School robotics teams need a drive base that moves forwards, sideways and on the spot, so that they can spend their season on the mechanisms above it. We want to sell them a mecanum wheel chassis as a bolt-together kit, from our catalogue, to schools and clubs. Teams add their own battery, controller and wiring. They drive indoors on foam tile, carpet and hard floor, run into each other, and take the machine apart every year to reuse its drives. A damaged wheel must come off with one hand tool, leaving the drive behind it in place.

Many teams pick up game pieces through the middle of the robot, so a lane between the drives must stay free from front to rear.

We expect to sell 1,000 kits a year at about $400, so a kit may cost us about $200. We have a small machine shop and an assembly room. Suppliers within reach cast, weld, mould plastics and rubber, press and bend sheet, cut gears, extrude, plate, print and populate circuit boards, and stock the usual hardware.

| Need | Target or limit |
|---|---|
| League starting box | 457 x 457 mm in plan |
| Free lane between drives | at least 120 mm wide |
| Ground clearance | at least 25 mm |
| Mass, without battery | at most 5.5 kg |
| Payload, centred between the wheels | 13 kg |
| Speed, empty, straight | at least 1.5 m/s |
| Pull, straight, through a 2.5 min match | at least 25 N |
| Supply | 12 V, about 170 W in hard driving |
| Wheel position signal | at least 400 counts a turn, 3.3 V |
| Teams' parts | 12.7 mm hole grid, 10-32 screws; 3/8 in hexagon shafts |

## Design

The payload and an estimated 5.05 kg of chassis make 18.05 kg, or 44 N on each of four wheels. I take three times that for bumps. The pull of 25 N is 6.3 N a wheel.

**Wheel, motor and ratio**

I choose 101.6 mm wheels. With 76.2 mm ones the axle would sit at 38.1 mm, and a drive 38 mm high would clear the floor by 19 mm, under the 25 asked. With 152.4 mm ones the same motor torque would pull a third less.

At 1.5 m/s the wheel turns at 282 rpm, and the pull needs 0.32 N m. A 12 V brushed motor of size 555 runs at 6,600 rpm. One planetary stage of 4.375:1 would leave 1,509 rpm, far too fast and weak; three would leave 79 rpm, or 0.42 m/s. Two give 19.1:1 and 345 rpm. This gearmotor is bought complete, with a 3/8 in hexagon output. It stalls at 1.2 N m and 11.5 A, and I rate it at 0.35 N m at the wheel for one match. That takes about 3.6 A, so four draw 4 x 3.6 x 12 = 173 W.

**Keeping the middle open**

The simplest drive puts each motor in line with its wheel. The gearmotor is 108.5 mm long behind its face, so two of them end to end take 217 mm. Even with the robot widened to 457 mm, about 318 mm would lie between the rails, and 101 mm would remain before any mounts. The lane fails.

So the motors lie along the rails, pointing to the robot's middle, and each turns its wheel through a pair of equal bevel gears. The price is eight gears, four boxes and some lost motion. The lane is then 139.7 mm wide between the boxes.

The rails are 25.4 mm square 6061 tube with 3.175 mm walls, sawn and then drilled on the grid. Large ports of 17.5 mm every 38.1 mm take the axles. The end ports give a wheelbase of 342.9 mm and a length of 444.5 mm; one port pitch more would make 482.6 mm and miss the starting box. Steel rails and boxes would add about 1.5 kg and break the mass limit.

Two 12.7 mm square tubes join the rails. Motors and mounts stand about 6 mm above the rails, except for a gap of 46.7 mm between the motor caps at mid-length. One tube lies there, directly on the rails. The front one crosses over the motor mounts and needs 12.7 mm spacers. The sides stand on wheels 177.5 mm out, so with 130 N at its middle one tube alone sees 65 x 171.15 = 11,125 N mm at the nearest holes. The drilled section has 149 mm³, so the stress is 75 MPa, and a bump brings 224 MPa against about 240 at yield. Own weight and notches come on top, so the tube needs a thicker wall, unless a sum for the whole frame spares it.

**Meshing gears without shims**

Students will reassemble this, so nothing in the mesh may need adjusting. Both gears have 20 teeth of module 1.4. At stall the tooth force is 1,200 N mm / 11.35 mm = 106 N, about 36 MPa at the root. That is too much for plastic under shocks, so they are steel. At 8,000 a year I have them metal injection moulded, then broach, harden and grind the faces that place them.

The output gear's hub runs in a flanged bearing, whose flange lies on a spot face inside the box. A screw clamps gear and inner ring against a collar on the axle, so the bearing, which is bonded into the box, takes thrust both ways. The input gear is placed by a 6.35 mm spacer on the motor shaft. Its tips are cut back to 28.3 mm so that it enters through the 28.6 mm opening, already on its motor. I estimate that the placing faces stray 0.15 mm together, and that the teeth close up at 0.3 mm; that needs measuring on first boxes.

The box is a length of hollow 6061 section, open above and below, so gear and bearing go in from the top. It has a motor opening at both ends, and one housing serves all four corners. An adapter plate with a pilot on each side lines it up with the rail's port.

Left open, the box would let carpet fluff and students' fingers into the gears. Flat covers of 1 mm aluminium sheet close it above, below and over the unused motor opening. The upper and lower ones are the same piece, each held by two M3 screws. They run on 8 mm over the motor mount, whose screw grooves lead inside too. The end cover takes two of the threads that the housing has there for a motor.

The axle is 7075, with a round journal between two hexagons. The wheel hangs 27.7 mm outside the middle of an acetal bush in the rail's outer wall, and the gear bearing is 33.9 mm inside it. The bush carries 44 x 61.5 / 33.9 = 80 N. Over 16 x 12.7 mm that is 0.39 MPa, and at 0.23 m/s the product is 0.090 MPa m/s. Acetal takes about 0.1 dry, and this bush is greased. A second ball bearing costs more, but the pull needs it, as the check shows.

**Forty-eight rollers**

Each wheel has twelve rollers at 45 degrees. A roller 33.3 mm long spans 30.7 degrees of the wheel at its axis, against a pitch of 30, so the wheel passes from one to the next almost without a step. Ten of that length would leave gaps.

Driving sideways, the rollers turn under load. On plain pins of 4.74 mm with friction of 0.25, the drag would be 0.25 x 2.37 / 7.95, or 7 % of the weight: 13 N, half the pull asked for. So each roller gets two small ball bearings on a brass tube. The tube is longer than the bearing stack, and the screw clamps the tabs on it without squeezing the bearings.

With $200 for the kit, I can spend about a dollar on a roller's own pieces. That rules out turned cores with bonded sleeves. The polycarbonate core is moulded and polyurethane is moulded over it.

The side plates are 2.3 mm steel with twelve bent tabs. A year's 8,000 plates have 96,000 bends, so they are stamped. They come in two hands, as the wheels do. Six pegs of a moulded hub drive them.

**Signals and power**

A 14-pole magnet on the output shaft would give 28 counts a turn. On the rotor's tail it gives 28 x 19.14 = 536 at the wheel. A board under each motor's cap carries the sensors, a resettable fuse and two sockets, which stand in the cap's open top. The kit ends there and has no cables of its own.

**Building and mending**

Bearing, idle bush, output gear and axle go into the box first. A key reaches the gear's screw through the idle bush. Then come the adapter, the motor with its gear, and the covers. The axle's bush is pressed into the rail, the box is screwed on, the wheel follows, and the cross tubes join the two sides. From above, the top rollers must form an X. To change a motor, four screws come out and it slides back about 19 mm into the 46.7 mm gap, until its shaft leaves the box.

**Check**

- Starting box: met, 444.5 x 393.1 mm.
- Lane: met, 139.7 mm wide; the middle tube crosses it 63.5 mm above the floor, so game pieces must pass under that. Whether this height is enough must be asked of the buyer.
- Ground clearance: met, 29.1 mm under the screw heads of the lower box covers.
- Mass: 5.05 kg estimated; to be weighed.
- Payload of 13 kg, centred: not shown until the tube's wall is settled. Spread evenly over both tubes, the load sits 70 mm forward, puts 57 N on each front wheel and takes the bush to 0.12 MPa m/s, past the dry 0.1; the ball bearing under Pull answers that too. Heavy parts belong over the middle tube.
- Speed: 1.8 m/s unloaded, so 1.5 empty should hold; to be tested. At rated torque it falls to 1.3.
- Pull: 4 x 0.35 / 0.0508 = 27.6 N, but to be tested. It leaves out the rail bush: greased, at a friction near 0.1, its 80 N takes 0.05 N m a wheel and leaves 23.6 N, so a ball bearing must replace it. The fuse holds 4 A cold and under 3 A on a hot motor, so it may trip late in a hard match. As 25 N takes 3.6 x 25 / 27.6 = 3.3 A a motor even without that friction, the need is missed with this fuse. Before release it must give way to one that holds 3.6 A on a hot motor, and whose slower cut-off at stall has passed a test against the winding's heat. For continuous running I expect only 0.22 N m a wheel.
- Supply: met, 173 W.
- Position signal: met, 536 counts. I estimate about 5 degrees of lost motion on reversal, which the encoder doesn't see.
- Wheel change: met, one screw and one 5/32 in key.
- Yearly reuse: met, behind its wheel four rail screws free each drive whole.
- Collisions: not worked out. A blow on a rear wheel bends its rail from the middle tube on; that sum decides on a third tube.
- Floors: grip on foam, carpet and hard floor is to be tested.
- Teams' parts: met, with grid holes in rails and tubes and 3/8 in hexagons at motor and axle.
- Cost: not costed; suppliers' prices must show the $200 before release. Stock sections, one housing for all corners, moulded rollers and stamped plates serve it.

The weak spot I accept is no brake beyond shorting the motors; the lack of a cross tube in the rear half stays open. Gears open to carpet fluff I don't accept, because students' fingers reach them too. With the covers on, the 10.9 mm key hole in each idle bush stays open, and some fluff may enter there; it needs a plug, which isn't in the model yet. The model still has the acetal rail bushes, and the old fuse, which holds under 3 A on a hot motor.

design.py (build123d, millimetres) builds the pieces and their assembly, and ends with product, the parts list, where each made piece names the folder of its shop programs. Its other words: bodies: what moves as one, the first standing still; joins: how the copies of a body hold; joints: a tree, each at 0 in the pose drawn; couples: gears, screws, belts and cables; rolls: how it runs on the floor; cables: drawn only; order: each copy with the way it comes from, and how far; show: about six seconds of the product at work; along: threaded on before the wire is fixed; carries: the load of its use; yearly: how many are made in a year; spec: the ratings, loads, sizes and flows of such a product; drives: what moves each axis; tools: tool points with their payload; tolerances: datums, sizes and fits that matter, by piece. Part 1 of 2:

FILE: design.py
"""Mecanum drive base on a half-inch grid: two rails, two cross tubes, and at each corner a gearmotor, a bevel box and a wheel."""

from math import acos, asin, cos, degrees, hypot, pi, radians, sin, sqrt, tan

from build123d import *


INCH = 25.4
GRID = INCH / 2
GRID_HOLE = 5.1
LEAD_IN = 0.4
DRAFT, MOULD_FILLET = 1.0, 0.6
ON_BASE = (Align.CENTER, Align.CENTER, Align.MIN)
UP, DOWN = (0, 0, 1), (0, 0, -1)

# Threads and fasteners: No. 10-32 UNF to ASME B18.3, metric to ISO 4762, ISO 7380 and ISO 10511
NO10, NO10_PITCH, NO10_CORE = 0.19 * INCH, INCH / 32, 4.05
NO10_POINT = NO10_CORE / 2 * tan(radians(20))  # of a 140 degree drill
NO10_HEAD_D, NO10_HEAD_H, NO10_KEY = 7.9, 4.8, 4.0
NO10_NUT_AF, NO10_NUT_HEX, NO10_NUT_H = 9.5, 3.0, 4.5
WASHER_D, WASHER_BORE, WASHER_T = 11.1, 5.2, 1.6
M3, M3_PITCH, M3_CORE, M3_CLEAR, M3_COUNTERBORE = 3.0, 0.5, 2.5, 3.4, 6.4
M2, M2_PITCH, M2_CLEAR = 2.0, 0.4, 2.2
CAP_HEADS = {M3: (5.5, 3.0, 2.5), M2: (3.8, 2.0, 1.5)}  # head across, head high, key
M3_BUTTON_HEAD = (5.7, 1.65, 2.0)  # its key passes through an M3 tapped hole
M3_NUT_AF, M3_NUT_HEX, M3_NUT_H = 5.5, 2.4, 4.0

# Frame
WHEEL_D = 4 * INCH
AXLE_Z = WHEEL_D / 2
RAIL, RAIL_WALL, RAIL_CORNER, RAIL_HOLES = INCH, INCH / 8, 0.8, 31
RAIL_L = RAIL_HOLES * GRID
RAIL_PORT, PORT_PITCH, PORTS = 17.5, 3 * GRID, 10
TUBE, TUBE_WALL, TUBE_HOLES = GRID, 1.6, 24
TUBE_L = TUBE_HOLES * GRID
RAIL_X = (TUBE_L - RAIL) / 2
AXLE_Y = (PORTS - 1) * PORT_PITCH / 2
FRONT_TUBE_Y = -11 * GRID
SPACER_D, FRAME_SPACER_L, WHEEL_SPACER_L = 12.0, GRID, GRID / 2

# Axle: a round journal and a collar between two 3/8 in hexagons, whose corners are rounded for a 0.430 in bore.
# The gears' bores are broached wider than the hub's, since they move in the quench and aren't ground
HEX_AF, HEX_ROUND, HEX_BORE_AF, GEAR_BORE_AF, HEX_MOUTH = 3 / 8 * INCH, 10.7, 9.56, 9.63, 10.6
JOURNAL_D, JOURNAL_EDGE, COLLAR_T = 12.55, 0.2, 1.5
CLAMP_GAP = 0.3  # axle and gear hub end short by this, so the gear screw clamps gear and inner ring on the collar
AXLE_L = 3 * INCH
AXLE_TAP, AXLE_DRILL, AXLE_LEAD_IN = 14.0, 16.0, 1.0
BUSH_BORE = 10.9  # 0.430 in

# Bevel box
BOX, BOX_H, BOX_WALL, BOX_CORNER = 2 * INCH, 1.5 * INCH, INCH / 4, 4.0
BOX_INSIDE = BOX / 2 - BOX_WALL
BOX_OPENING, BOX_SEAT = 28.6, 21.02  # the seat is a slip fit, in which the F6702 bearing is bonded
SPOT_FACE_D, SPOT_FACE = 23.6, 0.5  # under the bearing's flange
BOX_SCREWS_X, BOX_SCREWS_Z = 3 * GRID, 30.0
BOX_TAP, BOX_DRILL, TIP_RELIEF = 7.6, 8.8, 1.0
FACE_CIRCLE = 28.0  # M3 holes of housing, adapter, mount and motor
PILOT_PLAY, PILOT_H = 0.06, 2.0
ADAPTER_T, ADAPTER_EDGE = INCH / 4, 5.1
ADAPTER_BORE, COLLAR_ROOM_D, COLLAR_ROOM = 13.5, 17.6, 1.4
ADAPTER_LOBE_R, ADAPTER_LOBE_TOP, ADAPTER_BLEND, ADAPTER_SINK = 10.0, 18.6, 4.5, 3.3
BOX_X = RAIL_X - RAIL / 2 - ADAPTER_T - BOX / 2
MOUNT_W, MOUNT_H, MOUNT_T, MOUNT_CORNER, MOUNT_SINK = 48.4, 37.6, GRID, 3.8, 7.0
COVER_T, COVER_LAP, COVER_TAP = 1.0, 8.0, 6.5
COVER_SCREWS = [(way * (BOX - BOX_WALL) / 2, way * GRID) for way in (-1, 1)]  # in the walls beside the gears
END_COVER_SCREWS = [(way * BOX_SCREWS_X / 2, way * BOX_SCREWS_Z / 2) for way in (-1, 1)]
FACE_SPACER_T = 1.5
SHAFT_SPACER_D, SHAFT_SPACER_L = GRID, INCH / 4
BLANK_W, BLANK_H, BLANK_T, BLANK_CORNER, BLANK_SEAT = 21.4, 36.6, 6.0, 4.0, 4.2  # flange of the housing bush
BLANK_GROOVE, BLANK_POCKET, BLANK_POCKETS, BLANK_FLOOR = (7.1, 9.0), (8.2, 4.0), (25.4, 14.0), 2.2  # coring
RAIL_BUSH_BORE, RAIL_BUSH_L, RAIL_BUSH_FLANGE_D = INCH / 2, 16.0, 21.0
RAIL_BUSH_SEAT_D, RAIL_BUSH_SEAT_L, RAIL_BUSH_TAIL_D, RAIL_BUSH_GAP = RAIL_PORT + 0.07, 3.5, RAIL_PORT - 0.2, 0.6
BEARING_BORE, BEARING_D, BEARING_W = 15.0, 21.0, 4.0  # flanged ball bearing F6702
BEARING_FLANGE_D, BEARING_FLANGE_T, BEARING_INNER, BEARING_OUTER = 23.0, 0.8, 17.0, 17.4

# Bevel gears; depths are measured from the common apex
BEVEL_TEETH, BEVEL_MODULE, BEVEL_FACE = 20, 1.4, 7.5
PRESSURE_ANGLE, BEVEL_BACKLASH = 20, 0.25
BEVEL_TIP_D, BEVEL_BACK = BOX_OPENING - 0.3, 15.8  # the input gear passes the opening on its shaft
BEVEL_RECESS_D, BEVEL_FLOOR = 13.0, 11.7
BEVEL_SHOULDER_D, BEVEL_SHOULDER = 16.8, BOX_INSIDE + SPOT_FACE - BEARING_FLANGE_T
BEVEL_HUB_D, BEVEL_END = BEARING_BORE - 0.005, BEVEL_SHOULDER + BEARING_W - CLAMP_GAP  # 15 h5

# Wheel
WHEEL_X, WHEEL_W = 177.5, 1.5 * INCH
RAIL_BUSH_TOP = WHEEL_X - WHEEL_W / 2 - RAIL_BUSH_GAP - RAIL_X - RAIL / 2
ROLLERS, ROLLER_ANGLE = 12, 45
ROLLER_D, ROLLER_END_D, ROLLER_L = 15.9, 12.9, 33.3
ROLLER_R = (WHEEL_D - ROLLER_D) / 2
CORE_END_D, CORE_BORE = 11.5, 8.2
R166_BORE, R166_D, R166_W = 3 / 16 * INCH, 3 / 8 * INCH, INCH / 8  # ball bearing R166 with extended inner ring
R166_INNER_W, R166_INNER, R166_OUTER = 5 / 32 * INCH, 6.1, 6.2
RACE_W, RACE_DEPTH = 1.2, 0.3
CORE_SEAT, CORE_GRIP, CRUSH_RIBS, CRUSH_RIB_R = R166_D + 0.1, R166_D - 0.09, 12, 0.4
ROLLER_TUBE_D, ROLLER_TUBE_BORE, ROLLER_TUBE_L = 4.74, 3.2, 34.4
PLATE_T, PLATE_BEND_R, PLATE_OPENING = 2.3, 1.5, 2 * INCH
TAB_R, TAB_HOLE, TAB_LOW, TAB_HIGH = 5.0, 3.2, 34.0, 45.2
TAB_FACE = ROLLER_TUBE_L / 2 + PLATE_T  # from the roller's middle
TOOTH_SHOULDER, TOOTH_SHOULDER_R = (41.0, -1.0), 5.0  # radial, tangential
TOOTH_FOOT, TOOTH_FOOT_R = (33.6, -3.8), 4.0
RELIEF_W, RELIEF_BACK = 2.6, 2.0
HUB_BOSSES, HUB_CIRCLE = 6, 1.875 * INCH
HUB_PEG_D, HUB_BOSS_D, HUB_HOLE, PEG_NOTCH = 7.8, 9.0, 4.0, 7.9
HUB_D, HUB_RIM_D, HUB_WEB_T, HUB_RIB = 16.0, 58.0, 2.4, 1.8
HUB_WINDOW_W, HUB_WINDOW_H = 11.0, 4.0  # in the rim's outer edge, between the bosses
AXLE_START = BEVEL_FLOOR + CLAMP_GAP  # from the apex
AXLE_END = BOX_X + AXLE_START + AXLE_L - WHEEL_X  # from the wheel's middle
GEAR_HEX_L, HUB_HEX_L = BEVEL_SHOULDER + BEARING_W - AXLE_START, WHEEL_W / 2 + AXLE_END
HUB_END = AXLE_END - 0.1  # the wheel spacer lands on the axle, so no preload goes through the plastic

# Gearmotor; stations run along its axis from the mounting face, negative toward the cap
MOTOR_FACE = BOX / 2 + MOUNT_T + FACE_SPACER_T  # from the apex
REDUCER_D, FLANGE_T, RING_L, MOTOR_PLATE_T = 35.6, 7.0, 22.0, 5.0
EAR_W, EAR_H, EAR_CORNER, EAR_POCKET = 47.2, 21.4, 3.5, (3.4, 6.0, 4.5)
MOTOR_BOSS_D, MOTOR_BOSS_H, MOTOR_TAP = 22.0, 5.0, 6.5
OUTPUT_D, OUTPUT_TIP = 12.0, MOTOR_FACE - 7.0
OUTPUT_SHOULDER = MOTOR_FACE - BEVEL_END - SHAFT_SPACER_L
OUTPUT_BEARING_D, OUTPUT_BEARING_W, OUTPUT_BEARING_AT = 18.0, 4.0, (-FLANGE_T, MOTOR_BOSS_H - 4.0)  # 6701
SUN_TEETH, PLANET_TEETH, PLANET_MODULE, PLANET_BACKLASH = 16, 19, 0.5, 0.08
RING_TEETH = SUN_TEETH + 2 * PLANET_TEETH
STAGE_RATIO = 1 + RING_TEETH / SUN_TEETH
PLANET_ORBIT = PLANET_MODULE * (SUN_TEETH + PLANET_TEETH) / 2
PLANET_ANGLES = [360 * step / (SUN_TEETH + RING_TEETH) for step in (0, 23, 47)]  # where sun and ring both mesh
PLANET_W, PLANET_PIN, CARRIER_D, CARRIER_T, STAGE_GAP = 7.0, 3.0, 24.0, 3.5, 0.2
TIE_CIRCLE, TIE_L = 31.2, 30.0
CAN_D, CAN_L, CAN_WALL, CAN_BOSS_D, CAN_BOSS_H, CAN_SCREWS = 35.8, 57.0, 1.0, 13.0, 4.0, 25.0
FLUX_RING_D, FLUX_RING_L, FLUX_RING_SET, FLUX_RING_SLIT = 38.0, 34.0, 5.5, 3.0
RING_END = -FLANGE_T - RING_L
CAN_FRONT = RING_END - MOTOR_PLATE_T
CAN_END = CAN_FRONT - CAN_L
STAGE_2 = -FLANGE_T - CARRIER_T - 2 * STAGE_GAP - PLANET_W  # rear faces of the planets
STAGE_1 = STAGE_2 - CARRIER_T - 2 * STAGE_GAP - PLANET_W
ROTOR_SHAFT, ROTOR_BUSH_D, ROTOR_BUSH_L = INCH / 8, 8.0, 4.0
ROTOR_D, ROTOR_L, ROTOR_AT, ROTOR_SLOTS, AIR_GAP = 23.6, 30.0, CAN_FRONT - 24.0, 5, 0.5
MAGNET_L, MAGNET_ARC = 34.0, 130
POLE_ANGLE = 90  # a magnet's middle lies under the flux ring's slit, which no flux has to cross there
COMMUTATOR_D, COMMUTATOR_L, BRUSH = 8.6, 7.0, 4.0
BELL_T = 2.5
BRUSH_AT = CAN_END + BELL_T + 5.0

# Encoder; seen from the rear, heights run from the can's end
CAP_D, CAP_L, CAP_WALL, CAP_SEAM = 37.0, 17.5, 1.6, 0.3
CAP_STEPS = [(20, 108, 9.5), (20, 156, 13.0)]  # the open sector: from, to, height of the rim
SHUT_OFF = 4  # its edges lean, where the mould's halves meet
CAP_NOTCH_ARC, CAP_NOTCH_H, CAP_PANEL_ARC, CAP_PANEL_DEPTH = 26, 3.0, 20, 0.3  # a notch at each side, a sunk panel on top
CAP_TOWER_D, CAP_BOSS_D, CAP_SCREWS = 12.2, 7.0, 24.0
BOARD_D, BOARD_T, BOARD_BORE, BOARD_AT = 33.0, 1.6, 4.2, 3.0
TERMINAL_W, TERMINAL_T, TERMINAL_HOLE, TERMINAL_X, TERMINAL_Y = 2.0, 0.5, 2.3, 9.5, -8.0
ENCODER_MAGNET_D, ENCODER_MAGNET_T, ENCODER_MAGNET_AT, ENCODER_MAGNET_BORE = 9.0, 3.5, 6.4, 3.2
CAP_SCREW_L, CAP_SCREW_SEAT = 8.0, BOARD_AT + BOARD_T + 2.0

# Corners: name, side, end, and how far the wheel is turned from a hub boss on top
CORNERS = [("front left", -1, -1, 3.0), ("front right", 1, -1, 28.5), ("rear left", -1, 1, 13.5), ("rear right", 1, 1, 24.5)]


# ---------------------------------------------------------------- shared features

def polar(r, angle):
    return r * cos(radians(angle)), r * sin(radians(angle))


def turned(point, angle):
    return tuple(Vector(*point).rotate(Axis.Z, angle))[:2]


def lean(height):
    """What draft takes off a wall over this height."""
    return height * tan(radians(DRAFT))


def rounded_polygon(corners, plane=Plane.XY):
    """Corners are (x, y, radius)."""
    with BuildSketch(plane) as outline:
        with BuildLine():
            Polyline(*(corner[:2] for corner in corners), close=True)
        make_face()
        for radius in {corner[2] for corner in corners} - {0}:
            spots = [Vector(x, y) for x, y, r in corners if r == radius]
            fillet([v for v in outline.vertices() if any((Vector(v) - spot).length < 0.01 for spot in spots)], radius)
    return outline.sketch


def section(*points):
    """Half section (radius, z), for a revolve about Z."""
    with BuildSketch(Plane.XZ) as half:
        Polygon(*points, align=None)
    return half.sketch


def rounded_section(*points):
    """Half section whose corners may carry a radius as a third number."""
    return rounded_polygon([(*point, 0)[:3] for point in points], Plane.XZ)


def sleeve(bore, outside, z0, z1, edge=0.0):
    """A ring from z0 to z1, its edges chamfered."""
    with BuildPart() as ring:
        with BuildSketch(Plane.XY.offset(z0)):
            Circle(outside / 2)
            Circle(bore / 2, mode=Mode.SUBTRACT)
        extrude(amount=z1 - z0)
        if edge:
            chamfer(ring.edges().filter_by(GeomType.CIRCLE), edge)
    return ring.part


def blind_thread(thread_depth, drill_depth):
    """The room of a blind 10-32 hole that goes down from z = 0."""
    with BuildPart() as room:
        revolve(section((0, 0), (NO10 / 2, 0), (NO10 / 2, -thread_depth), (NO10_CORE / 2, -thread_depth),
                        (NO10_CORE / 2, -drill_depth), (0, -drill_depth - NO10_POINT)), Axis.Z)
    return room.part


def hexagon():
    with BuildSketch() as outline:
        RegularPolygon(HEX_AF / 2, 6, major_radius=False)
    return outline.sketch


def rounded_hexagon(z):
    with BuildSketch(Plane.XY.offset(z)) as outline:
        add(hexagon())
        Circle(HEX_ROUND / 2, mode=Mode.INTERSECT)
    return outline.sketch


def flank(teeth, module, thickness, r):
    """Half the angle, in degrees, of an involute tooth at radius r; thickness is taken at the pitch circle."""
    pitch_r, pressure = teeth * module / 2, radians(PRESSURE_ANGLE)
    roll = acos(min(pitch_r * cos(pressure) / r, 1))
    return degrees(thickness / 2 / pitch_r + tan(pressure) - pressure - tan(roll) + roll)


def spur_outline(teeth, z, inner=False):
    """Teeth of the planetary stages, one on +X; inner gives the room inside the ring gear."""
    m, pitch_r = PLANET_MODULE, teeth * PLANET_MODULE / 2
    thickness = pi * m / 2 + PLANET_BACKLASH / 2 * (1 if inner else -1)
    root, tip = (pitch_r - 0.8 * m, pitch_r + 1.25 * m) if inner else (pitch_r - 1.25 * m, pitch_r + 0.9 * m)
    side = [(r, flank(teeth, m, thickness, r)) for r in (root, pitch_r, tip)]
    with BuildSketch(Plane.XY.offset(z)) as outline:
        with BuildLine():
            for k in range(teeth):
                at = 360 * k / teeth
                rising, falling = ([polar(r, at + way * a) for r, a in side] for way in (-1, 1))
                ThreePointArc(*rising)
                Line(rising[-1], falling[-1])
                ThreePointArc(*falling[::-1])
                Line(falling[0], polar(root, at + 360 / teeth - side[0][1]))
        make_face()
    return outline.sketch


def sector(r0, r1, start, end, z):
    with BuildSketch(Plane.XY.offset(z)) as outline:
        with BuildLine():
            inner, outer = (CenterArc((0, 0), r, start, end - start) for r in (r0, r1))
            Line(inner @ 0, outer @ 0)
            Line(inner @ 1, outer @ 1)
        make_face()
    return outline.sketch


# ---------------------------------------------------------------- frame

def make_rail():
    with BuildPart() as rail:
        with BuildSketch(Plane.YZ):
            RectangleRounded(RAIL, RAIL, RAIL_CORNER)
            Rectangle(RAIL - 2 * RAIL_WALL, RAIL - 2 * RAIL_WALL, mode=Mode.SUBTRACT)
        extrude(amount=RAIL_L / 2, both=True)
        with BuildSketch(Plane.XY):
            with GridLocations(GRID, GRID, RAIL_HOLES, 2):
                Circle(GRID_HOLE / 2)
        extrude(amount=RAIL, both=True, mode=Mode.SUBTRACT)
        with BuildSketch(Plane.XZ):
            with GridLocations(PORT_PITCH, 0, PORTS, 1):
                Circle(RAIL_PORT / 2)
            with GridLocations(PORT_PITCH, GRID, PORTS + 1, 2):
                Circle(GRID_HOLE / 2)
        extrude(amount=RAIL, both=True, mode=Mode.SUBTRACT)
    return rail.part


def make_cross_tube():
    with BuildPart() as tube:
        with BuildSketch(Plane.YZ):
            Rectangle(TUBE, TUBE)
            Rectangle(TUBE - 2 * TUBE_WALL, TUBE - 2 * TUBE_WALL, mode=Mode.SUBTRACT)
        extrude(amount=TUBE_L / 2, both=True)
        for plane in (Plane.XY, Plane.XZ):
            with BuildSketch(plane):
                with GridLocations(GRID, 0, TUBE_HOLES, 1):
                    Circle(GRID_HOLE / 2)
            extrude(amount=TUBE, both=True, mode=Mode.SUBTRACT)
    return tube.part


def make_frame_spacer():
    return sleeve(WASHER_BORE, SPACER_D, 0, FRAME_SPACER_L)


def make_wheel_spacer():
    return sleeve(WASHER_BORE, SPACER_D, 0, WHEEL_SPACER_L)


# ---------------------------------------------------------------- bevel box

def make_bevel_housing():
    """The axle lies along X with the rail on +X; the motor fits either end of Y."""
    with BuildPart() as housing:
        with BuildSketch():
            Rectangle(BOX, BOX)
            RectangleRounded(2 * BOX_INSIDE, 2 * BOX_INSIDE, BOX_CORNER, mode=Mode.SUBTRACT)
        extrude(amount=BOX_H / 2, both=True)
        with BuildSketch(Plane.YZ):
            Circle(BOX_SEAT / 2)  # seats of the F6702 bearing and the bush
            with PolarLocations(FACE_CIRCLE / 2, 8):
                Circle(M3 / 2)
        extrude(amount=BOX, both=True, mode=Mode.SUBTRACT)
        with BuildSketch(Plane.XZ):
            Circle(BOX_OPENING / 2)
        extrude(amount=BOX, both=True, mode=Mode.SUBTRACT)
        with Locations(Plane.YZ.offset(BOX_INSIDE).reverse()):
            Hole(SPOT_FACE_D / 2, SPOT_FACE)
        circles = housing.edges().filter_by(GeomType.CIRCLE)
        chamfer([e for e in circles if abs(2 * e.radius - BOX_SEAT) < 0.01 and e.arc_center.X > 0], LEAD_IN)
        circles = housing.edges().filter_by(GeomType.CIRCLE)
        chamfer([e for e in circles if abs(2 * e.radius - BOX_OPENING) < 0.01 and abs(e.arc_center.Y) > BOX_INSIDE + 1], LEAD_IN)
        thread = blind_thread(BOX_TAP, BOX_DRILL)
        for end in (Plane.XZ.offset(BOX / 2), Plane.XZ.reverse().offset(BOX / 2)):
            with Locations(end):
                with GridLocations(BOX_SCREWS_X, BOX_SCREWS_Z, 2, 2):
                    add(thread, mode=Mode.SUBTRACT)
        with Locations(Plane.YZ.offset(BOX / 2)):
            with GridLocations(PORT_PITCH, GRID, 2, 2):
                Hole(M3_COUNTERBORE / 2, TIP_RELIEF)  # room for the tips of the rail screws
        with Locations(*(Rot(0, turn, 0) * Pos(x, y, BOX_H / 2) for turn in (0, 180) for x, y in COVER_SCREWS)):
            Hole(M3 / 2, COVER_TAP)
    return housing.part


def adapter_outline():
    with BuildSketch() as outline:
        RectangleRounded(PORT_PITCH + 2 * ADAPTER_EDGE, GRID + 2 * ADAPTER_EDGE, ADAPTER_EDGE)
        with GridLocations(0, 2 * (ADAPTER_LOBE_TOP - ADAPTER_LOBE_R), 1, 2):
            Circle(ADAPTER_LOBE_R)
        fillet([v for v in outline.vertices() if abs(v.X) <= ADAPTER_LOBE_R and abs(abs(v.Y) - GRID / 2 - ADAPTER_EDGE) < 0.01], ADAPTER_BLEND)
    return outline.sketch


def make_rail_adapter():
    """z = 0 lies on the housing; one pilot enters its bore, the other the rail's port."""
    with BuildPart() as adapter:
        extrude(adapter_outline(), ADAPTER_T)
        with Locations((0, 0, -PILOT_H)):
            Cylinder((BOX_SEAT - PILOT_PLAY) / 2, PILOT_H, align=ON_BASE)
        with Locations((0, 0, ADAPTER_T)):
            Cylinder((RAIL_PORT - PILOT_PLAY) / 2, PILOT_H, align=ON_BASE)
        levels = adapter.edges().filter_by(GeomType.CIRCLE).group_by(Axis.Z)
        chamfer(levels[0] + levels[-1], LEAD_IN)
        with Locations(Plane.XY.offset(-PILOT_H).reverse()):
            CounterBoreHole(ADAPTER_BORE / 2, COLLAR_ROOM_D / 2, COLLAR_ROOM)
        with Locations((0, 0, ADAPTER_T)):
            with PolarLocations(FACE_CIRCLE / 2, 4):
                CounterBoreHole(M3_CLEAR / 2, M3_COUNTERBORE / 2, ADAPTER_SINK)
            with GridLocations(PORT_PITCH, GRID, 2, 2):
                Hole(NO10 / 2)
    return adapter.part


def make_motor_mount():
    """z = 0 faces the motor; the pilot enters the housing's opening."""
    with BuildPart() as mount:
        with BuildSketch():
            RectangleRounded(MOUNT_W, MOUNT_H, MOUNT_CORNER)
        extrude(amount=MOUNT_T)
        with Locations((0, 0, MOUNT_T)):
            Cylinder((BOX_OPENING - PILOT_PLAY) / 2, PILOT_H, align=ON_BASE)
        chamfer(mount.edges().group_by(Axis.Z)[-1], LEAD_IN)
        Hole((MOTOR_BOSS_D + PILOT_PLAY) / 2)
        chamfer(mount.edges().filter_by(GeomType.CIRCLE).group_by(Axis.Z)[0].sort_by(SortBy.RADIUS)[-1], LEAD_IN)
        with BuildSketch(Plane.XY.offset(MOUNT_T - MOUNT_SINK)):  # room for the M3 heads, open at top and bottom
            SlotCenterToCenter(FACE_CIRCLE, M3_COUNTERBORE)
            Rectangle(M3_COUNTERBORE, MOUNT_H)
        extrude(amount=MOUNT_T, mode=Mode.SUBTRACT)
        with PolarLocations(FACE_CIRCLE / 2, 4):
            Hole(M3_CLEAR / 2)
        with GridLocations(BOX_SCREWS_X, BOX_SCREWS_Z, 2, 2):
            Hole(GRID_HOLE / 2)
    return mount.part


def make_face_spacer():
    with BuildPart() as spacer:
        with BuildSketch():
            Circle(REDUCER_D / 2)
            Circle(MOTOR_BOSS_D / 2 + 0.15, mode=Mode.SUBTRACT)
            with PolarLocations(FACE_CIRCLE / 2, 4):
                Circle(M3_CLEAR / 2, mode=Mode.SUBTRACT)
        extrude(amount=FACE_SPACER_T)
    return spacer.part


def make_box_cover():
    """z = 0 lies on the housing. The motor is on -Y, where the cover laps over the grooves of its mount."""
    with BuildPart() as cover:
        with BuildSketch():
            with Locations((0, -COVER_LAP / 2)):
                RectangleRounded(BOX, BOX + COVER_LAP, BOX_CORNER)
            with Locations(*COVER_SCREWS):
                Circle(M3_CLEAR / 2, mode=Mode.SUBTRACT)
        extrude(amount=COVER_T)
    return cover.part


def make_end_cover():
    """z = 0 lies on the housing, over the motor opening that stays free."""
    with BuildPart() as cover:
        with BuildSketch():
            RectangleRounded(MOUNT_W, MOUNT_H, MOUNT_CORNER)
            with Locations(*END_COVER_SCREWS):
                Circle(GRID_HOLE / 2, mode=Mode.SUBTRACT)
        extrude(amount=COVER_T)
    return cover.part


def make_shaft_spacer():
    return sleeve(BUSH_BORE, SHAFT_SPACER_D, 0, SHAFT_SPACER_L)


def bevel_point(rise, scale=1.0):
    """Radius and depth of a point that stands so far above the pitch cone at the heel, scaled toward the apex."""
    pitch_r = BEVEL_MODULE * BEVEL_TEETH / 2
    return scale * (pitch_r + rise / sqrt(2)), scale * (pitch_r - rise / sqrt(2))


def bevel_gap(scale):
    """One tooth gap on the back cone's plane, by Tredgold's spur gear, scaled toward the apex."""
    cone = BEVEL_MODULE * BEVEL_TEETH / sqrt(2)
    teeth = BEVEL_TEETH * sqrt(2)
    thickness = (pi * BEVEL_MODULE - BEVEL_BACKLASH) / 2
    radii = (cone - 1.3 * BEVEL_MODULE, cone, cone + 1.2 * BEVEL_MODULE)
    side = [polar(scale * r, 180 / teeth - flank(teeth, BEVEL_MODULE, thickness, r)) for r in radii]
    other = [(x, -y) for x, y in side]
    with BuildSketch(Plane((0, 0, scale * cone * sqrt(2)), x_dir=(1, 0, -1), z_dir=(1, 0, 1))) as gap:
        with BuildLine():
            ThreePointArc(*side)
            ThreePointArc(*other)
            Line(side[0], other[0])
            Line(side[-1], other[-1])
        make_face()
    return gap.sketch


def make_bevel_gear(stock=0.0):
    """The apex is the origin, the hub points to +Z, and a gap lies on +X. stock is left on hexagon, hub, shoulder and end."""
    toe = 1 - BEVEL_FACE / (BEVEL_MODULE * BEVEL_TEETH / sqrt(2))
    tip_r, tip_z = bevel_point(BEVEL_MODULE)
    rim, front = BEVEL_TIP_D / 2, bevel_point(-1.4 * BEVEL_MODULE, toe)
    hub, shoulder, end = BEVEL_HUB_D / 2 + stock, BEVEL_SHOULDER + stock, BEVEL_END + stock
    with BuildPart() as gear:
        revolve(section((0, BEVEL_FLOOR), (BEVEL_RECESS_D / 2, BEVEL_FLOOR), (BEVEL_RECESS_D / 2, front[1]), front,
                        bevel_point(BEVEL_MODULE, toe), (rim, rim * tip_z / tip_r), (rim, tip_r + tip_z - rim),
                        (tip_r + tip_z - BEVEL_BACK, BEVEL_BACK), (BEVEL_SHOULDER_D / 2, BEVEL_BACK),
                        (BEVEL_SHOULDER_D / 2, shoulder), (hub, shoulder), (hub, end - LEAD_IN - 2 * stock),
                        (hub - LEAD_IN - 2 * stock, end), (0, end)), Axis.Z)
        gap = loft([bevel_gap(toe - 0.05), bevel_gap(1.05)], ruled=True, mode=Mode.PRIVATE)
        with PolarLocations(0, BEVEL_TEETH):
            add(gap, mode=Mode.SUBTRACT)
        with BuildSketch():
            RegularPolygon(GEAR_BORE_AF / 2 - stock, 6, major_radius=False)
        extrude(amount=end, mode=Mode.SUBTRACT)
        revolve(section((0, end), (HEX_MOUTH / 2 + stock, end), (0, BEVEL_END - HEX_MOUTH / 2)), Axis.Z, mode=Mode.SUBTRACT)
    return gear.part


def make_housing_bush():
    """z = 0 lies on the housing's inner wall; the flange is narrow and chamfered so that the input gear passes it."""
    r, bore = BOX_SEAT / 2 - 0.05, BUSH_BORE / 2
    with BuildPart() as bush:
        with BuildSketch():
            RectangleRounded(BLANK_H, BLANK_W, BLANK_CORNER)
        extrude(amount=BLANK_T, taper=DRAFT)
        chamfer(bush.edges().group_by(Axis.Z)[-1], 2 * LEAD_IN)
        revolve(section((0, 0), (r, 0), (r - lean(BOX_WALL), LEAD_IN - BOX_WALL), (r - LEAD_IN, -BOX_WALL), (0, -BOX_WALL)), Axis.Z)
        revolve(section((0, -BOX_WALL), (bore, -BOX_WALL), (bore + lean(BOX_WALL + BLANK_T), BLANK_T), (0, BLANK_T)), Axis.Z, mode=Mode.SUBTRACT)
        with BuildSketch(Plane.XY.offset(BLANK_SEAT)):
            with GridLocations(FACE_CIRCLE + GRID, 0, 2, 1):
                SlotCenterToCenter(GRID, M3_COUNTERBORE - 0.4)
        extrude(amount=BLANK_T, taper=-DRAFT, mode=Mode.SUBTRACT)
        with GridLocations(FACE_CIRCLE, 0, 2, 1):
            Hole(M3_CLEAR / 2)
        depth = BLANK_T + BOX_WALL - BLANK_FLOOR
        inner, outer = BLANK_GROOVE
        revolve(rounded_section((inner, BLANK_T), (inner + lean(depth), BLANK_T - depth, MOULD_FILLET),
                                (outer - lean(depth), BLANK_T - depth, MOULD_FILLET), (outer, BLANK_T)), Axis.Z, mode=Mode.SUBTRACT)
        with BuildSketch():
            with GridLocations(*BLANK_POCKETS, 2, 2):
                SlotOverall(*BLANK_POCKET)
        extrude(amount=BLANK_T - BLANK_FLOOR, taper=DRAFT, mode=Mode.SUBTRACT)
    return bush.part


def rail_bush_skin():
    """Radius and height of the bush's outside, from the tail to the flange."""
    tail, seat, flange, end = RAIL_BUSH_TAIL_D / 2, RAIL_BUSH_SEAT_D / 2, RAIL_BUSH_FLANGE_D / 2, RAIL_BUSH_TOP - RAIL_BUSH_L
    return [(tail - LEAD_IN, end), (tail, end + LEAD_IN), (tail, -RAIL_BUSH_SEAT_L - LEAD_IN), (seat, -RAIL_BUSH_SEAT_L), (seat, 0),
            (flange, 0), (flange, RAIL_BUSH_TOP)]


def make_rail_bush():
    """z = 0 lies on the rail's outer face. It is pressed into the port, and its bore reaches to both sides of that wall, so the load doesn't cock it."""
    bore, end = RAIL_BUSH_BORE / 2, RAIL_BUSH_TOP - RAIL_BUSH_L
    with BuildPart() as bush:
        revolve(section(*rail_bush_skin(), (bore, RAIL_BUSH_TOP), (bore, end + LEAD_IN), (bore + LEAD_IN, end)), Axis.Z)
    return bush.part


def make_axle():
    """z = 0 is the gear's end. The collar bears on the bearing's inner ring, and the hub on the journal's end."""
    r, edge, journal, collar = HEX_ROUND / 2, AXLE_LEAD_IN, JOURNAL_D / 2, BEVEL_SHOULDER_D / 2
    hub_seat = AXLE_L - HUB_HEX_L
    with BuildPart() as axle:
        extrude(rounded_hexagon(0), AXLE_L)
        revolve(section((0, 0), (r - edge, 0), (r + edge, 2 * edge), (r + edge, AXLE_L - 2 * edge), (r - edge, AXLE_L), (0, AXLE_L)), Axis.Z, mode=Mode.INTERSECT)
        revolve(rounded_section((0, GEAR_HEX_L), (collar, GEAR_HEX_L), (collar, GEAR_HEX_L + COLLAR_T), (journal, GEAR_HEX_L + COLLAR_T, LEAD_IN),
                                (journal, hub_seat - JOURNAL_EDGE), (journal - JOURNAL_EDGE, hub_seat), (0, hub_seat)), Axis.Z)
        with Locations(Plane.XY.offset(AXLE_L), Plane.XY.reverse()):
            add(blind_thread(AXLE_TAP, AXLE_DRILL), mode=Mode.SUBTRACT)
    return axle.part


# ---------------------------------------------------------------- wheel

BEND_SETBACK = (PLATE_BEND_R + PLATE_T) * tan(radians(ROLLER_ANGLE / 2))
BEND_CORNER = TAB_FACE * sqrt(2) - WHEEL_W / 2  # where the outer faces of plate and tab meet
BEND_START = BEND_CORNER - BEND_SETBACK
TAB_REACH = TAB_FACE - BEND_CORNER * sqrt(2) - BEND_SETBACK  # from the bend's end to the hole


def tab_corners(start):
    """A tab's outline, radial and along it, as corners with their radii; its straight part begins at start."""
    centre, corners = Vector(ROLLER_R, start + TAB_REACH), []
    roots = Vector(TAB_LOW, start), Vector(TAB_HIGH, start)
    ways = [(centre - p).normalized().rotate(Axis.Z, side * degrees(asin(TAB_R / (centre - p).length))) for p, side in zip(roots, (1, -1))]
    ahead = (ways[0] + ways[1]).normalized()
    for root, way in zip(roots, ways):
        corner = root + way * (((centre - root).dot(ahead) + TAB_R) / way.dot(ahead))
        corners.append((corner.X, corner.Y, TAB_R - 0.1))
    return [(TAB_LOW, start, 0), *corners, (TAB_HIGH, start, 0)]


def tooth_corners():
    """From one tab's upper root, down its back and through the relief to the lower root of the tab behind it."""
    back = BEND_START - RELIEF_BACK
    relief = [(TAB_LOW - RELIEF_W, back, RELIEF_W / 2 - 0.1), (TAB_LOW, back, RELIEF_W / 2 - 0.1), (TAB_LOW, BEND_START, 0)]
    return [(TAB_HIGH, BEND_START, 0), (*TOOTH_SHOULDER, TOOTH_SHOULDER_R), (*TOOTH_FOOT, TOOTH_FOOT_R),
            *((*turned(corner[:2], -360 / ROLLERS), corner[2]) for corner in relief)]


def plate_opening():
    with BuildSketch() as opening:
        Circle(PLATE_OPENING / 2)
        with PolarLocations(HUB_CIRCLE / 2, HUB_BOSSES):
            Circle(PEG_NOTCH / 2)
    return opening.sketch


def make_left_plate():
    """z = 0 is the outer face; twelve tabs fold up, each square to its roller."""
    bend_axis = Axis((0, BEND_START, PLATE_T + PLATE_BEND_R), (1, 0, 0))
    tab_root = Vector(0, BEND_CORNER, 0) + Vector(0, *polar(BEND_SETBACK, ROLLER_ANGLE))
    tab_plane = Plane(tab_root, x_dir=(1, 0, 0), z_dir=(0, *polar(1, 90 + ROLLER_ANGLE)))
    with BuildPart() as tab:
        with BuildSketch(Plane.XZ.offset(-BEND_START)):
            with Locations((TAB_LOW, 0)):
                Rectangle(TAB_HIGH - TAB_LOW, PLATE_T, align=Align.MIN)
        revolve(axis=bend_axis, revolution_arc=ROLLER_ANGLE)
        extrude(rounded_polygon(tab_corners(0), tab_plane), PLATE_T, dir=tab_plane.z_dir)
        with Locations(tab_plane):
            with Locations((ROLLER_R, TAB_REACH)):
                Hole(TAB_HOLE / 2, 2 * PLATE_T)
    teeth = [(*turned(corner[:2], -360 * k / ROLLERS), corner[2]) for k in range(ROLLERS) for corner in tooth_corners()]
    with BuildPart() as plate:
        extrude(rounded_polygon(teeth), PLATE_T, dir=(0, 0, 1))
        extrude(plate_opening(), PLATE_T, mode=Mode.SUBTRACT)
        with PolarLocations(0, ROLLERS):
            add(tab.part)
    return plate.part


def make_right_plate():
    left = make_left_plate()
    with BuildPart() as plate:
        mirror(left, Plane.XZ)
    return plate.part


def drafted_wall(thickness, half, x):
    """The section of a radial wall at x, which thickens from both edges to the parting."""
    with BuildSketch(Plane.YZ.offset(x)) as outline:
        Polygon(*[(way * (thickness / 2 + lean(half - abs(z))), z) for way, z in ((1, -half), (1, 0), (1, half), (-1, half), (-1, 0), (-1, -half))], align=None)
    return outline.sketch


def make_hub(broached=True):
    """z = 0 is the wheel's middle and the parting; +Z is the outer side, with the recess for the wheel screw. Both plates lie on the rim."""
    half, seat = WHEEL_W / 2, WHEEL_W / 2 - PLATE_T
    circle, nave, hole, rim = HUB_CIRCLE / 2, HUB_D / 2, HUB_HOLE / 2, HUB_RIM_D / 2
    inside = rim - HUB_WEB_T
    with BuildPart() as boss:
        side = [(HUB_BOSS_D / 2 - lean(seat), seat), (HUB_PEG_D / 2, seat), (HUB_PEG_D / 2, half - LEAD_IN), (HUB_PEG_D / 2 - LEAD_IN, half), (0, half)]
        revolve(section(*((r, -z) for r, z in side[::-1]), (HUB_BOSS_D / 2, 0), *side), Axis.Z)
        extrude(drafted_wall(HUB_BOSS_D - 2 * LEAD_IN - 2 * lean(seat), seat, 0), inside + HUB_WEB_T / 3 - circle)  # ties it to the rim
    with BuildPart() as bore:
        revolve(section((0, -half), (hole, -half), (hole - lean(half), 0), (hole, half), (0, half)), Axis.Z)
    with BuildPart() as spoke:  # falls from the boss to the nave on the outer side
        extrude(drafted_wall(HUB_RIB, seat, nave - 1), circle - nave)
        extrude(section((0, HUB_END), (nave, HUB_END), (circle - HUB_BOSS_D / 2, seat - 3), (circle, seat - 3), (circle, half), (0, half)), HUB_RIB, both=True, mode=Mode.SUBTRACT)
    with BuildPart() as rib:  # the inner plate also rests on these
        with BuildSketch():
            with Locations(((rim + nave) / 2 - 1, 0)):
                Rectangle(rim - nave, HUB_RIB + 2 * lean(seat))
        extrude(amount=-seat, taper=DRAFT)
    with BuildPart() as window:
        with BuildSketch(Plane.YZ.offset(circle)):
            with Locations((0, seat - HUB_WINDOW_H)):
                Trapezoid(HUB_WINDOW_W, HUB_WINDOW_H, 90 + 5 * DRAFT, align=(Align.CENTER, Align.MIN))
        extrude(amount=HUB_BOSS_D)
    with BuildPart() as hub:
        revolve(rounded_section((0, -half), (nave - lean(half), -half), (nave, -HUB_WEB_T, MOULD_FILLET), (inside, -HUB_WEB_T, MOULD_FILLET),
                                (inside + lean(seat), -seat), (rim - lean(seat), -seat), (rim, 0), (rim - lean(seat), seat),
                                (inside + lean(seat), seat), (inside, 0, MOULD_FILLET), (nave, 0, MOULD_FILLET),
                                (nave - lean(HUB_END), HUB_END), (0, HUB_END)), Axis.Z)
        with PolarLocations(0, HUB_BOSSES):
            add(spoke.part)
        with PolarLocations(0, HUB_BOSSES, 180 / HUB_BOSSES):
            add(rib.part)
            add(window.part, mode=Mode.SUBTRACT)
        with PolarLocations(circle, HUB_BOSSES):
            add(boss.part)
            add(bore.part, mode=Mode.SUBTRACT)
        with BuildSketch():
            RegularPolygon(HEX_BORE_AF / 2 - (0 if broached else lean(half)), 6, major_radius=False)
        extrude(amount=half, both=True, taper=0 if broached else -DRAFT * 0.7, mode=Mode.SUBTRACT)
        mouth = HEX_MOUTH / 2
        revolve(section((0, -half), (mouth, -half), (0, mouth - half)), Axis.Z, mode=Mode.SUBTRACT)
    return hub.part


def core_skin():
    half = ROLLER_L / 2
    return [(CORE_END_D / 2, -half), (CORE_END_D / 2 + lean(half), 0), (CORE_END_D / 2, half)]


def make_roller_core():
    """Crush ribs grip each bearing, so that the thin wall takes little strain; the tabs shut the bearings in."""
    half, shoulder = ROLLER_L / 2, ROLLER_L / 2 - R166_W
    end = [(CORE_SEAT / 2, half), (CORE_SEAT / 2, shoulder), (CORE_BORE / 2, shoulder)]
    with BuildPart() as core:
        revolve(section(*core_skin(), *end, (CORE_BORE / 2 - lean(shoulder), 0), *((r, -z) for r, z in end[::-1])), Axis.Z)
        with PolarLocations(CORE_GRIP / 2 + CRUSH_RIB_R, CRUSH_RIBS):
            Cylinder(CRUSH_RIB_R, ROLLER_L)
        with Locations(Plane.XY.offset(half), Plane.XY.reverse().offset(half)):
            CounterSinkHole(CORE_BORE / 2, CORE_SEAT / 2 + 0.1, R166_W, 40)
    return core.part


def make_roller_tread():
    """The barrel follows the wheel's round outline."""
    half = ROLLER_L / 2
    with BuildPart() as tread:
        with BuildSketch(Plane.XZ):
            with BuildLine():
                barrel = ThreePointArc((ROLLER_END_D / 2, -half), (ROLLER_D / 2, 0), (ROLLER_END_D / 2, half))
                Polyline(barrel @ 0, *core_skin(), barrel @ 1)
            make_face()
        revolve(axis=Axis.Z)
    return tread.part


def make_roller_tube():
    return sleeve(ROLLER_TUBE_BORE, ROLLER_TUBE_D, -ROLLER_TUBE_L / 2, ROLLER_TUBE_L / 2)


# ---------------------------------------------------------------- bearings and fasteners, bought

def raceway(d):
    """Where the ball row dips into an inner ring."""
    return [(d / 2, -RACE_W / 2), (d / 2 - RACE_DEPTH, -RACE_W / 4), (d / 2 - RACE_DEPTH, RACE_W / 4), (d / 2, RACE_W / 2)]


def make_roller_bearing_inner():
    bore, r, half = R166_BORE / 2, R166_INNER / 2, R166_INNER_W / 2
    with BuildPart() as ring:
        revolve(section((bore, -half), (r, -half), *raceway(R166_INNER), (r, half), (bore, half)), Axis.Z)
    return ring.part


def make_roller_bearing_outer():
    bore, r, half = R166_OUTER / 2, R166_D / 2, R166_W / 2
    with BuildPart() as ring:
        revolve(section((r, -half), (bore, -half), *raceway(R166_OUTER), (bore, half), (r, half)), Axis.Z)
    return ring.part


def make_gear_bearing_inner():
    return sleeve(BEARING_BORE, BEARING_INNER, 0, BEARING_W)


def make_gear_bearing_outer():
    with BuildPart() as ring:
        add(sleeve(BEARING_OUTER, BEARING_D, 0, BEARING_W, 0.2))
        add(sleeve(BEARING_D - 1, BEARING_FLANGE_D, 0, BEARING_FLANGE_T))
    return ring.part


def make_cap_screw(d, length):
    head_d, head_h, key = CAP_HEADS.get(d, (NO10_HEAD_D, NO10_HEAD_H, NO10_KEY))
    r, edge = d / 2, d / 10
    with BuildPart() as screw:
        revolve(section((0, -length), (r - edge, -length), (r, edge - length), (r, 0), (head_d / 2, 0), (head_d / 2, head_h - edge),
                        (head_d / 2 - edge, head_h), (0, head_h)), Axis.Z)
        with BuildSketch(Plane.XY.offset(head_h)):
            RegularPolygon(key / 2, 6, major_radius=False)
        extrude(amount=-0.55 * head_h, mode=Mode.SUBTRACT)
    return screw.part


def make_button_screw(length):
    head_d, head_h, key = M3_BUTTON_HEAD
    r, edge = M3 / 2, M3 / 10
    with BuildPart() as screw:
        with BuildSketch(Plane.XZ):
            with BuildLine():
                dome = RadiusArc((head_d / 2, edge), (0.6 * key, head_h), -head_d / 2)
                Polyline(dome @ 1, (0, head_h), (0, -length), (r - edge, -length), (r, edge - length), (r, 0), (head_d / 2, 0), dome @ 0)
            make_face()
        revolve(axis=Axis.Z)
        with BuildSketch(Plane.XY.offset(head_h)):
            RegularPolygon(key / 2, 6, major_radius=False)
        extrude(amount=-0.65 * head_h, mode=Mode.SUBTRACT)
    return screw.part


def make_locknut(d, across_flats, flats_high, height):
    with BuildPart() as nut:
        with BuildSketch():
            RegularPolygon(across_flats / 2, 6, major_radius=False)
        extrude(amount=flats_high)
        collar = 0.47 * across_flats
        revolve(section((0, flats_high), (collar, flats_high), (collar, height - 0.4), (collar - 0.4, height), (0, height)), Axis.Z)
        Hole(d / 2)
    return nut.part


def make_washer():
    return sleeve(WASHER_BORE, WASHER_D, 0, WASHER_T)


# ---------------------------------------------------------------- gearmotor, bought as one unit

def tie_locations():
    return PolarLocations(TIE_CIRCLE / 2, 4, 45)


def make_reducer_flange():
    with BuildPart() as flange:
        with BuildSketch() as outline:
            Circle(REDUCER_D / 2)
            RectangleRounded(EAR_W, EAR_H, EAR_CORNER)
            fillet([v for v in outline.vertices() if abs(hypot(v.X, v.Y) - REDUCER_D / 2) < 0.01], EAR_CORNER)
        extrude(amount=-FLANGE_T)
        Cylinder(MOTOR_BOSS_D / 2, MOTOR_BOSS_H, align=ON_BASE)
        Hole(OUTPUT_BEARING_D / 2 - 1)
        with Locations(*((0, 0, z) for z in OUTPUT_BEARING_AT)):
            Cylinder(OUTPUT_BEARING_D / 2, OUTPUT_BEARING_W, align=ON_BASE, mode=Mode.SUBTRACT)
        with PolarLocations(FACE_CIRCLE / 2, 4):
            Hole(M3 / 2, MOTOR_TAP)
        with GridLocations(3 * GRID + 2, GRID, 2, 2):
            Hole(NO10 / 2 - 0.2)
        with BuildSketch(Plane.XY.offset(-FLANGE_T)):
            with GridLocations(3 * GRID + 2, 0, 2, 1):
                RectangleRounded(*EAR_POCKET[:2], 0.8)
        extrude(amount=EAR_POCKET[2], mode=Mode.SUBTRACT)
        with Locations((0, 0, -FLANGE_T)):
            with tie_locations():
                Hole(M2 / 2, FLANGE_T - 1)
    return flange.part


def make_ring_gear():
    with BuildPart() as ring:
        with Locations((0, 0, RING_END)):
            Cylinder(REDUCER_D / 2, RING_L, align=ON_BASE)
        extrude(spur_outline(RING_TEETH, RING_END, inner=True), RING_L, dir=(0, 0, 1), mode=Mode.SUBTRACT)
        with tie_locations():
            Hole(M2_CLEAR / 2, -RING_END)
    return ring.part


def make_motor_plate():
    with BuildPart() as plate:
        add(sleeve(CAN_BOSS_D, REDUCER_D, CAN_FRONT, RING_END, 0.3))
        with Locations(Plane.XY.offset(CAN_FRONT).reverse()):
            with tie_locations():
                CounterBoreHole(M2_CLEAR / 2, CAP_HEADS[M2][0] / 2 + 0.05, CAP_HEADS[M2][1] + 0.2)
        with Locations((0, 0, RING_END)):
            with GridLocations(0, CAN_SCREWS, 1, 2):
                CounterBoreHole(M3_CLEAR / 2, CAP_HEADS[M3][0] / 2 + 0.2, CAP_HEADS[M3][1])
    return plate.part


def make_output_bearing_inner():
    return sleeve(OUTPUT_D, OUTPUT_D + 2, 0, OUTPUT_BEARING_W)


def make_output_bearing_outer():
    return sleeve(OUTPUT_D + 2.4, OUTPUT_BEARING_D, 0, OUTPUT_BEARING_W)


def carrier_disc(stage):
    """A disc ahead of the planets whose rear faces lie at stage, and their three pins."""
    with BuildPart() as carrier:
        with Locations((0, 0, stage + PLANET_W + STAGE_GAP)):
            Cylinder(CARRIER_D / 2, CARRIER_T, align=ON_BASE)
        with Locations(*((*polar(PLANET_ORBIT, angle), stage) for angle in PLANET_ANGLES)):
            Cylinder(PLANET_PIN / 2, PLANET_W + STAGE_GAP, align=ON_BASE)
    return carrier.part


def make_output_shaft():
    disc = -FLANGE_T - STAGE_GAP
    with BuildPart() as shaft:
        add(carrier_disc(STAGE_2))
        revolve(section((0, disc), (OUTPUT_D / 2 + 1, disc), (OUTPUT_D / 2 + 1, -FLANGE_T), (OUTPUT_D / 2, -FLANGE_T),
                        (OUTPUT_D / 2, MOTOR_BOSS_H), (OUTPUT_D / 2 + 0.5, MOTOR_BOSS_H), (OUTPUT_D / 2 + 0.5, OUTPUT_SHOULDER), (0, OUTPUT_SHOULDER)), Axis.Z)
        extrude(rounded_hexagon(OUTPUT_SHOULDER), OUTPUT_TIP - OUTPUT_SHOULDER)
        r = HEX_ROUND / 2
        revolve(section((r - 0.6, OUTPUT_TIP), (r + 1, OUTPUT_TIP - 1.6), (r + 1, OUTPUT_TIP)), Axis.Z, mode=Mode.SUBTRACT)
        with Locations((0, 0, OUTPUT_TIP)):
            add(blind_thread(AXLE_TAP, AXLE_DRILL), mode=Mode.SUBTRACT)
    return shaft.part


def make_planet_carrier():
    """The first stage's carrier, with the second stage's sun."""
    with BuildPart() as carrier:
        add(carrier_disc(STAGE_1))
        extrude(spur_outline(SUN_TEETH, STAGE_2 - STAGE_GAP), PLANET_W + STAGE_GAP, dir=(0, 0, 1))
    return carrier.part


def make_planet():
    with BuildPart() as planet:
        extrude(spur_outline(PLANET_TEETH, 0), PLANET_W, dir=(0, 0, 1))
        Hole(PLANET_PIN / 2 + 0.03)
    return planet.part


def make_sun_pinion():
    with BuildPart() as pinion:
        extrude(spur_outline(SUN_TEETH, STAGE_1), PLANET_W, dir=(0, 0, 1))
        Hole(ROTOR_SHAFT / 2, -RING_END)
    return pinion.part


def make_motor_can():
    r, inside, boss, bush = CAN_D / 2, CAN_D / 2 - CAN_WALL, CAN_BOSS_D / 2, ROTOR_BUSH_D / 2
    nose, front = CAN_FRONT + CAN_BOSS_H, CAN_FRONT - 2 * CAN_WALL
    with BuildPart() as can:
        revolve(section((bush, nose), (boss, nose), (boss, CAN_FRONT), (r - 0.8, CAN_FRONT), (r, CAN_FRONT - 0.8), (r, CAN_END),
                        (inside, CAN_END), (inside, front), (bush, front)), Axis.Z)
        with Locations((0, 0, CAN_FRONT)):
            with GridLocations(0, CAN_SCREWS, 1, 2):
                Hole(M3 / 2, 3 * CAN_WALL)
        for angle in (60, 120, 240, 300):
            with BuildSketch(Plane((*polar(r, angle), CAN_FRONT - 3.2), x_dir=polar(1, angle + 90), z_dir=polar(1, angle))):
                SlotOverall(3.6, 1.6)  # vents
            extrude(amount=2 * CAN_WALL, both=True, mode=Mode.SUBTRACT)
        with Locations((0, 0, CAN_END)):
            for start in (36, 62):
                with PolarLocations(r, 4, start):
                    Box(CAN_WALL, 2.4, 2.0, mode=Mode.SUBTRACT)  # stakes that hold the end bell
    return can.part


def make_flux_ring():
    front = CAN_FRONT - FLUX_RING_SET
    with BuildPart() as ring:
        add(sleeve(CAN_D, FLUX_RING_D, front - FLUX_RING_L, front))
        with Locations((0, CAN_D / 2, front - FLUX_RING_L / 2)):
            Box(FLUX_RING_SLIT, CAN_D / 2, FLUX_RING_L, mode=Mode.SUBTRACT)
    return ring.part

def make_field_magnet():
    with BuildPart() as magnet:
        extrude(sector(ROTOR_D / 2 + AIR_GAP, CAN_D / 2 - CAN_WALL, -MAGNET_ARC / 2, MAGNET_ARC / 2, ROTOR_AT), MAGNET_L / 2, both=True)
    return magnet.part


def make_rotor_bush():
    return sleeve(ROTOR_SHAFT + 0.04, ROTOR_BUSH_D, 0, ROTOR_BUSH_L)


def make_rotor_shaft():
    tail, collar = CAN_END - ENCODER_MAGNET_AT - ENCODER_MAGNET_T, 3.0
    with BuildPart() as shaft:
        with Locations((0, 0, tail)):
            Cylinder(ROTOR_SHAFT / 2, STAGE_1 + PLANET_W - tail, align=ON_BASE)
        with Locations((0, 0, CAN_FRONT + CAN_BOSS_H - ROTOR_BUSH_L - 0.6), (0, 0, CAN_END + ROTOR_BUSH_L + 0.1)):
            Cylinder(collar, 0.5, align=ON_BASE)  # thrust washers
    return shaft.part


ROTOR_YOKE_R, ROTOR_TOOTH, ROTOR_SHOE, COIL_T = 4.0, 3.0, 1.3, 2.0


def make_armature():
    """The lamination stack: five teeth with pole shoes."""
    with BuildPart() as stack:
        with Locations((0, 0, ROTOR_AT)):
            Cylinder(ROTOR_YOKE_R, ROTOR_L)
            with PolarLocations((ROTOR_D - ROTOR_SHOE) / 4, ROTOR_SLOTS):
                Box((ROTOR_D - ROTOR_SHOE) / 2, ROTOR_TOOTH, ROTOR_L)
        for k in range(ROTOR_SLOTS):
            at = 360 * k / ROTOR_SLOTS
            extrude(sector(ROTOR_D / 2 - ROTOR_SHOE, ROTOR_D / 2, at - 31, at + 31, ROTOR_AT), ROTOR_L / 2, both=True)
        Hole(ROTOR_SHAFT / 2, -CAN_END)
    return stack.part


def make_winding():
    """Five coils, each round its tooth, their ends reaching down to the commutator's risers."""
    with BuildPart() as coil:
        with BuildSketch(Plane.YZ.offset(ROTOR_YOKE_R + 0.4)):
            with Locations((0, ROTOR_AT)):
                RectangleRounded(ROTOR_TOOTH + 2 * COIL_T, ROTOR_L + 4 * COIL_T, COIL_T + 1)
                Rectangle(ROTOR_TOOTH, ROTOR_L, mode=Mode.SUBTRACT)
        extrude(amount=5.4)
    with BuildPart() as winding:
        with PolarLocations(0, ROTOR_SLOTS):
            add(coil.part)
    return winding.part


def make_commutator():
    base = CAN_END + ROTOR_BUSH_L + 0.6
    with BuildPart() as commutator:
        add(sleeve(ROTOR_SHAFT, COMMUTATOR_D, base, base + COMMUTATOR_L))
        add(sleeve(ROTOR_SHAFT, COMMUTATOR_D + 4, base + COMMUTATOR_L, ROTOR_AT - ROTOR_L / 2 - 2 * COIL_T))  # risers
        with Locations((0, 0, base)):
            with PolarLocations(COMMUTATOR_D / 2, ROTOR_SLOTS, -POLE_ANGLE):  # a gap passes the brush as its tooth faces a pole
                Box(1.6, 0.4, COMMUTATOR_L, align=ON_BASE, mode=Mode.SUBTRACT)
    return commutator.part


BRUSH_BACK = TERMINAL_X - TERMINAL_T / 2


def make_brush():
    with BuildPart() as brush:
        with Locations((BRUSH_BACK / 2, 0, BRUSH_AT)):
            Box(BRUSH_BACK, BRUSH, BRUSH)
        Cylinder(COMMUTATOR_D / 2 + 0.02, -2 * CAN_END, mode=Mode.SUBTRACT)
    return brush.part


def make_terminal():
    """Brush spring and solder tag in one strip; it lies about x = 0."""
    tag_end = CAN_END - BOARD_AT - BOARD_T - 1.2
    with BuildPart() as terminal:
        with BuildSketch(Plane.YZ):
            with Locations((TERMINAL_Y - TERMINAL_W / 2, tag_end)):
                Rectangle(TERMINAL_W, BRUSH_AT - tag_end, align=Align.MIN)
            with Locations((TERMINAL_Y - TERMINAL_W / 2, BRUSH_AT - BRUSH / 2)):
                Rectangle((TERMINAL_W + BRUSH) / 2 - TERMINAL_Y, BRUSH, align=Align.MIN)
        extrude(amount=TERMINAL_T / 2, both=True)
    return terminal.part


def make_end_bell():
    with BuildPart() as bell:
        add(sleeve(ROTOR_BUSH_D, CAN_D - 2 * CAN_WALL, CAN_END, CAN_END + BELL_T))
        add(sleeve(ROTOR_BUSH_D, ROTOR_BUSH_D + 3, CAN_END, CAN_END + ROTOR_BUSH_L))
        with Locations((0, 0, CAN_END - BOARD_AT)):
            with GridLocations(CAP_SCREWS, 0, 2, 1):
                Cylinder(2.5, BOARD_AT, align=ON_BASE)  # posts for the board and the cap
                Hole(M2 / 2, BOARD_AT + BELL_T)
        with Locations((0, TERMINAL_Y, CAN_END)):
            with GridLocations(2 * TERMINAL_X, 0, 2, 1):
                Box(TERMINAL_T, TERMINAL_W, BELL_T, align=ON_BASE, mode=Mode.SUBTRACT)
        for side in (0, 180):  # lugs on the can's rim, which stand in the cap's notches
            lug = sector(CAN_D / 2 - 3 * CAN_WALL, CAN_D / 2, side - CAP_NOTCH_ARC / 2 + 1, side + CAP_NOTCH_ARC / 2 - 1, CAN_END)
            extrude(lug, CAP_NOTCH_H - 2 * CAP_SEAM, dir=(0, 0, -1))
    return bell.part


# ---------------------------------------------------------------- encoder

def make_encoder_magnet():
    return sleeve(ENCODER_MAGNET_BORE, ENCODER_MAGNET_D, ENCODER_MAGNET_AT, ENCODER_MAGNET_AT + ENCODER_MAGNET_T)


def make_encoder_board():
    with BuildPart() as board:
        with BuildSketch():
            Circle(BOARD_D / 2)
            Circle(BOARD_BORE / 2, mode=Mode.SUBTRACT)
            with GridLocations(CAP_SCREWS, 0, 2, 1):
                Circle(M2_CLEAR / 2, mode=Mode.SUBTRACT)
            with Locations((-TERMINAL_X, TERMINAL_Y), (TERMINAL_X, TERMINAL_Y)):
                Circle(TERMINAL_HOLE / 2, mode=Mode.SUBTRACT)
        extrude(amount=BOARD_T)
    return board.part


def cap_opening(start, end, rim):
    """A wedge from the cap's end down to the rim, between two leaning faces."""
    with BuildPart() as wedge:
        with BuildSketch(Plane((0, 0, CAP_L), x_dir=(1, 0, 0), z_dir=DOWN)):
            Polygon((0, 0), *(polar(CAP_D, -angle) for angle in (end, (start + end) / 2, start)), align=None)
        extrude(amount=CAP_L - rim, taper=SHUT_OFF)
        Cylinder(CAP_TOWER_D / 2, CAP_L, align=ON_BASE, mode=Mode.SUBTRACT)
    return wedge.part
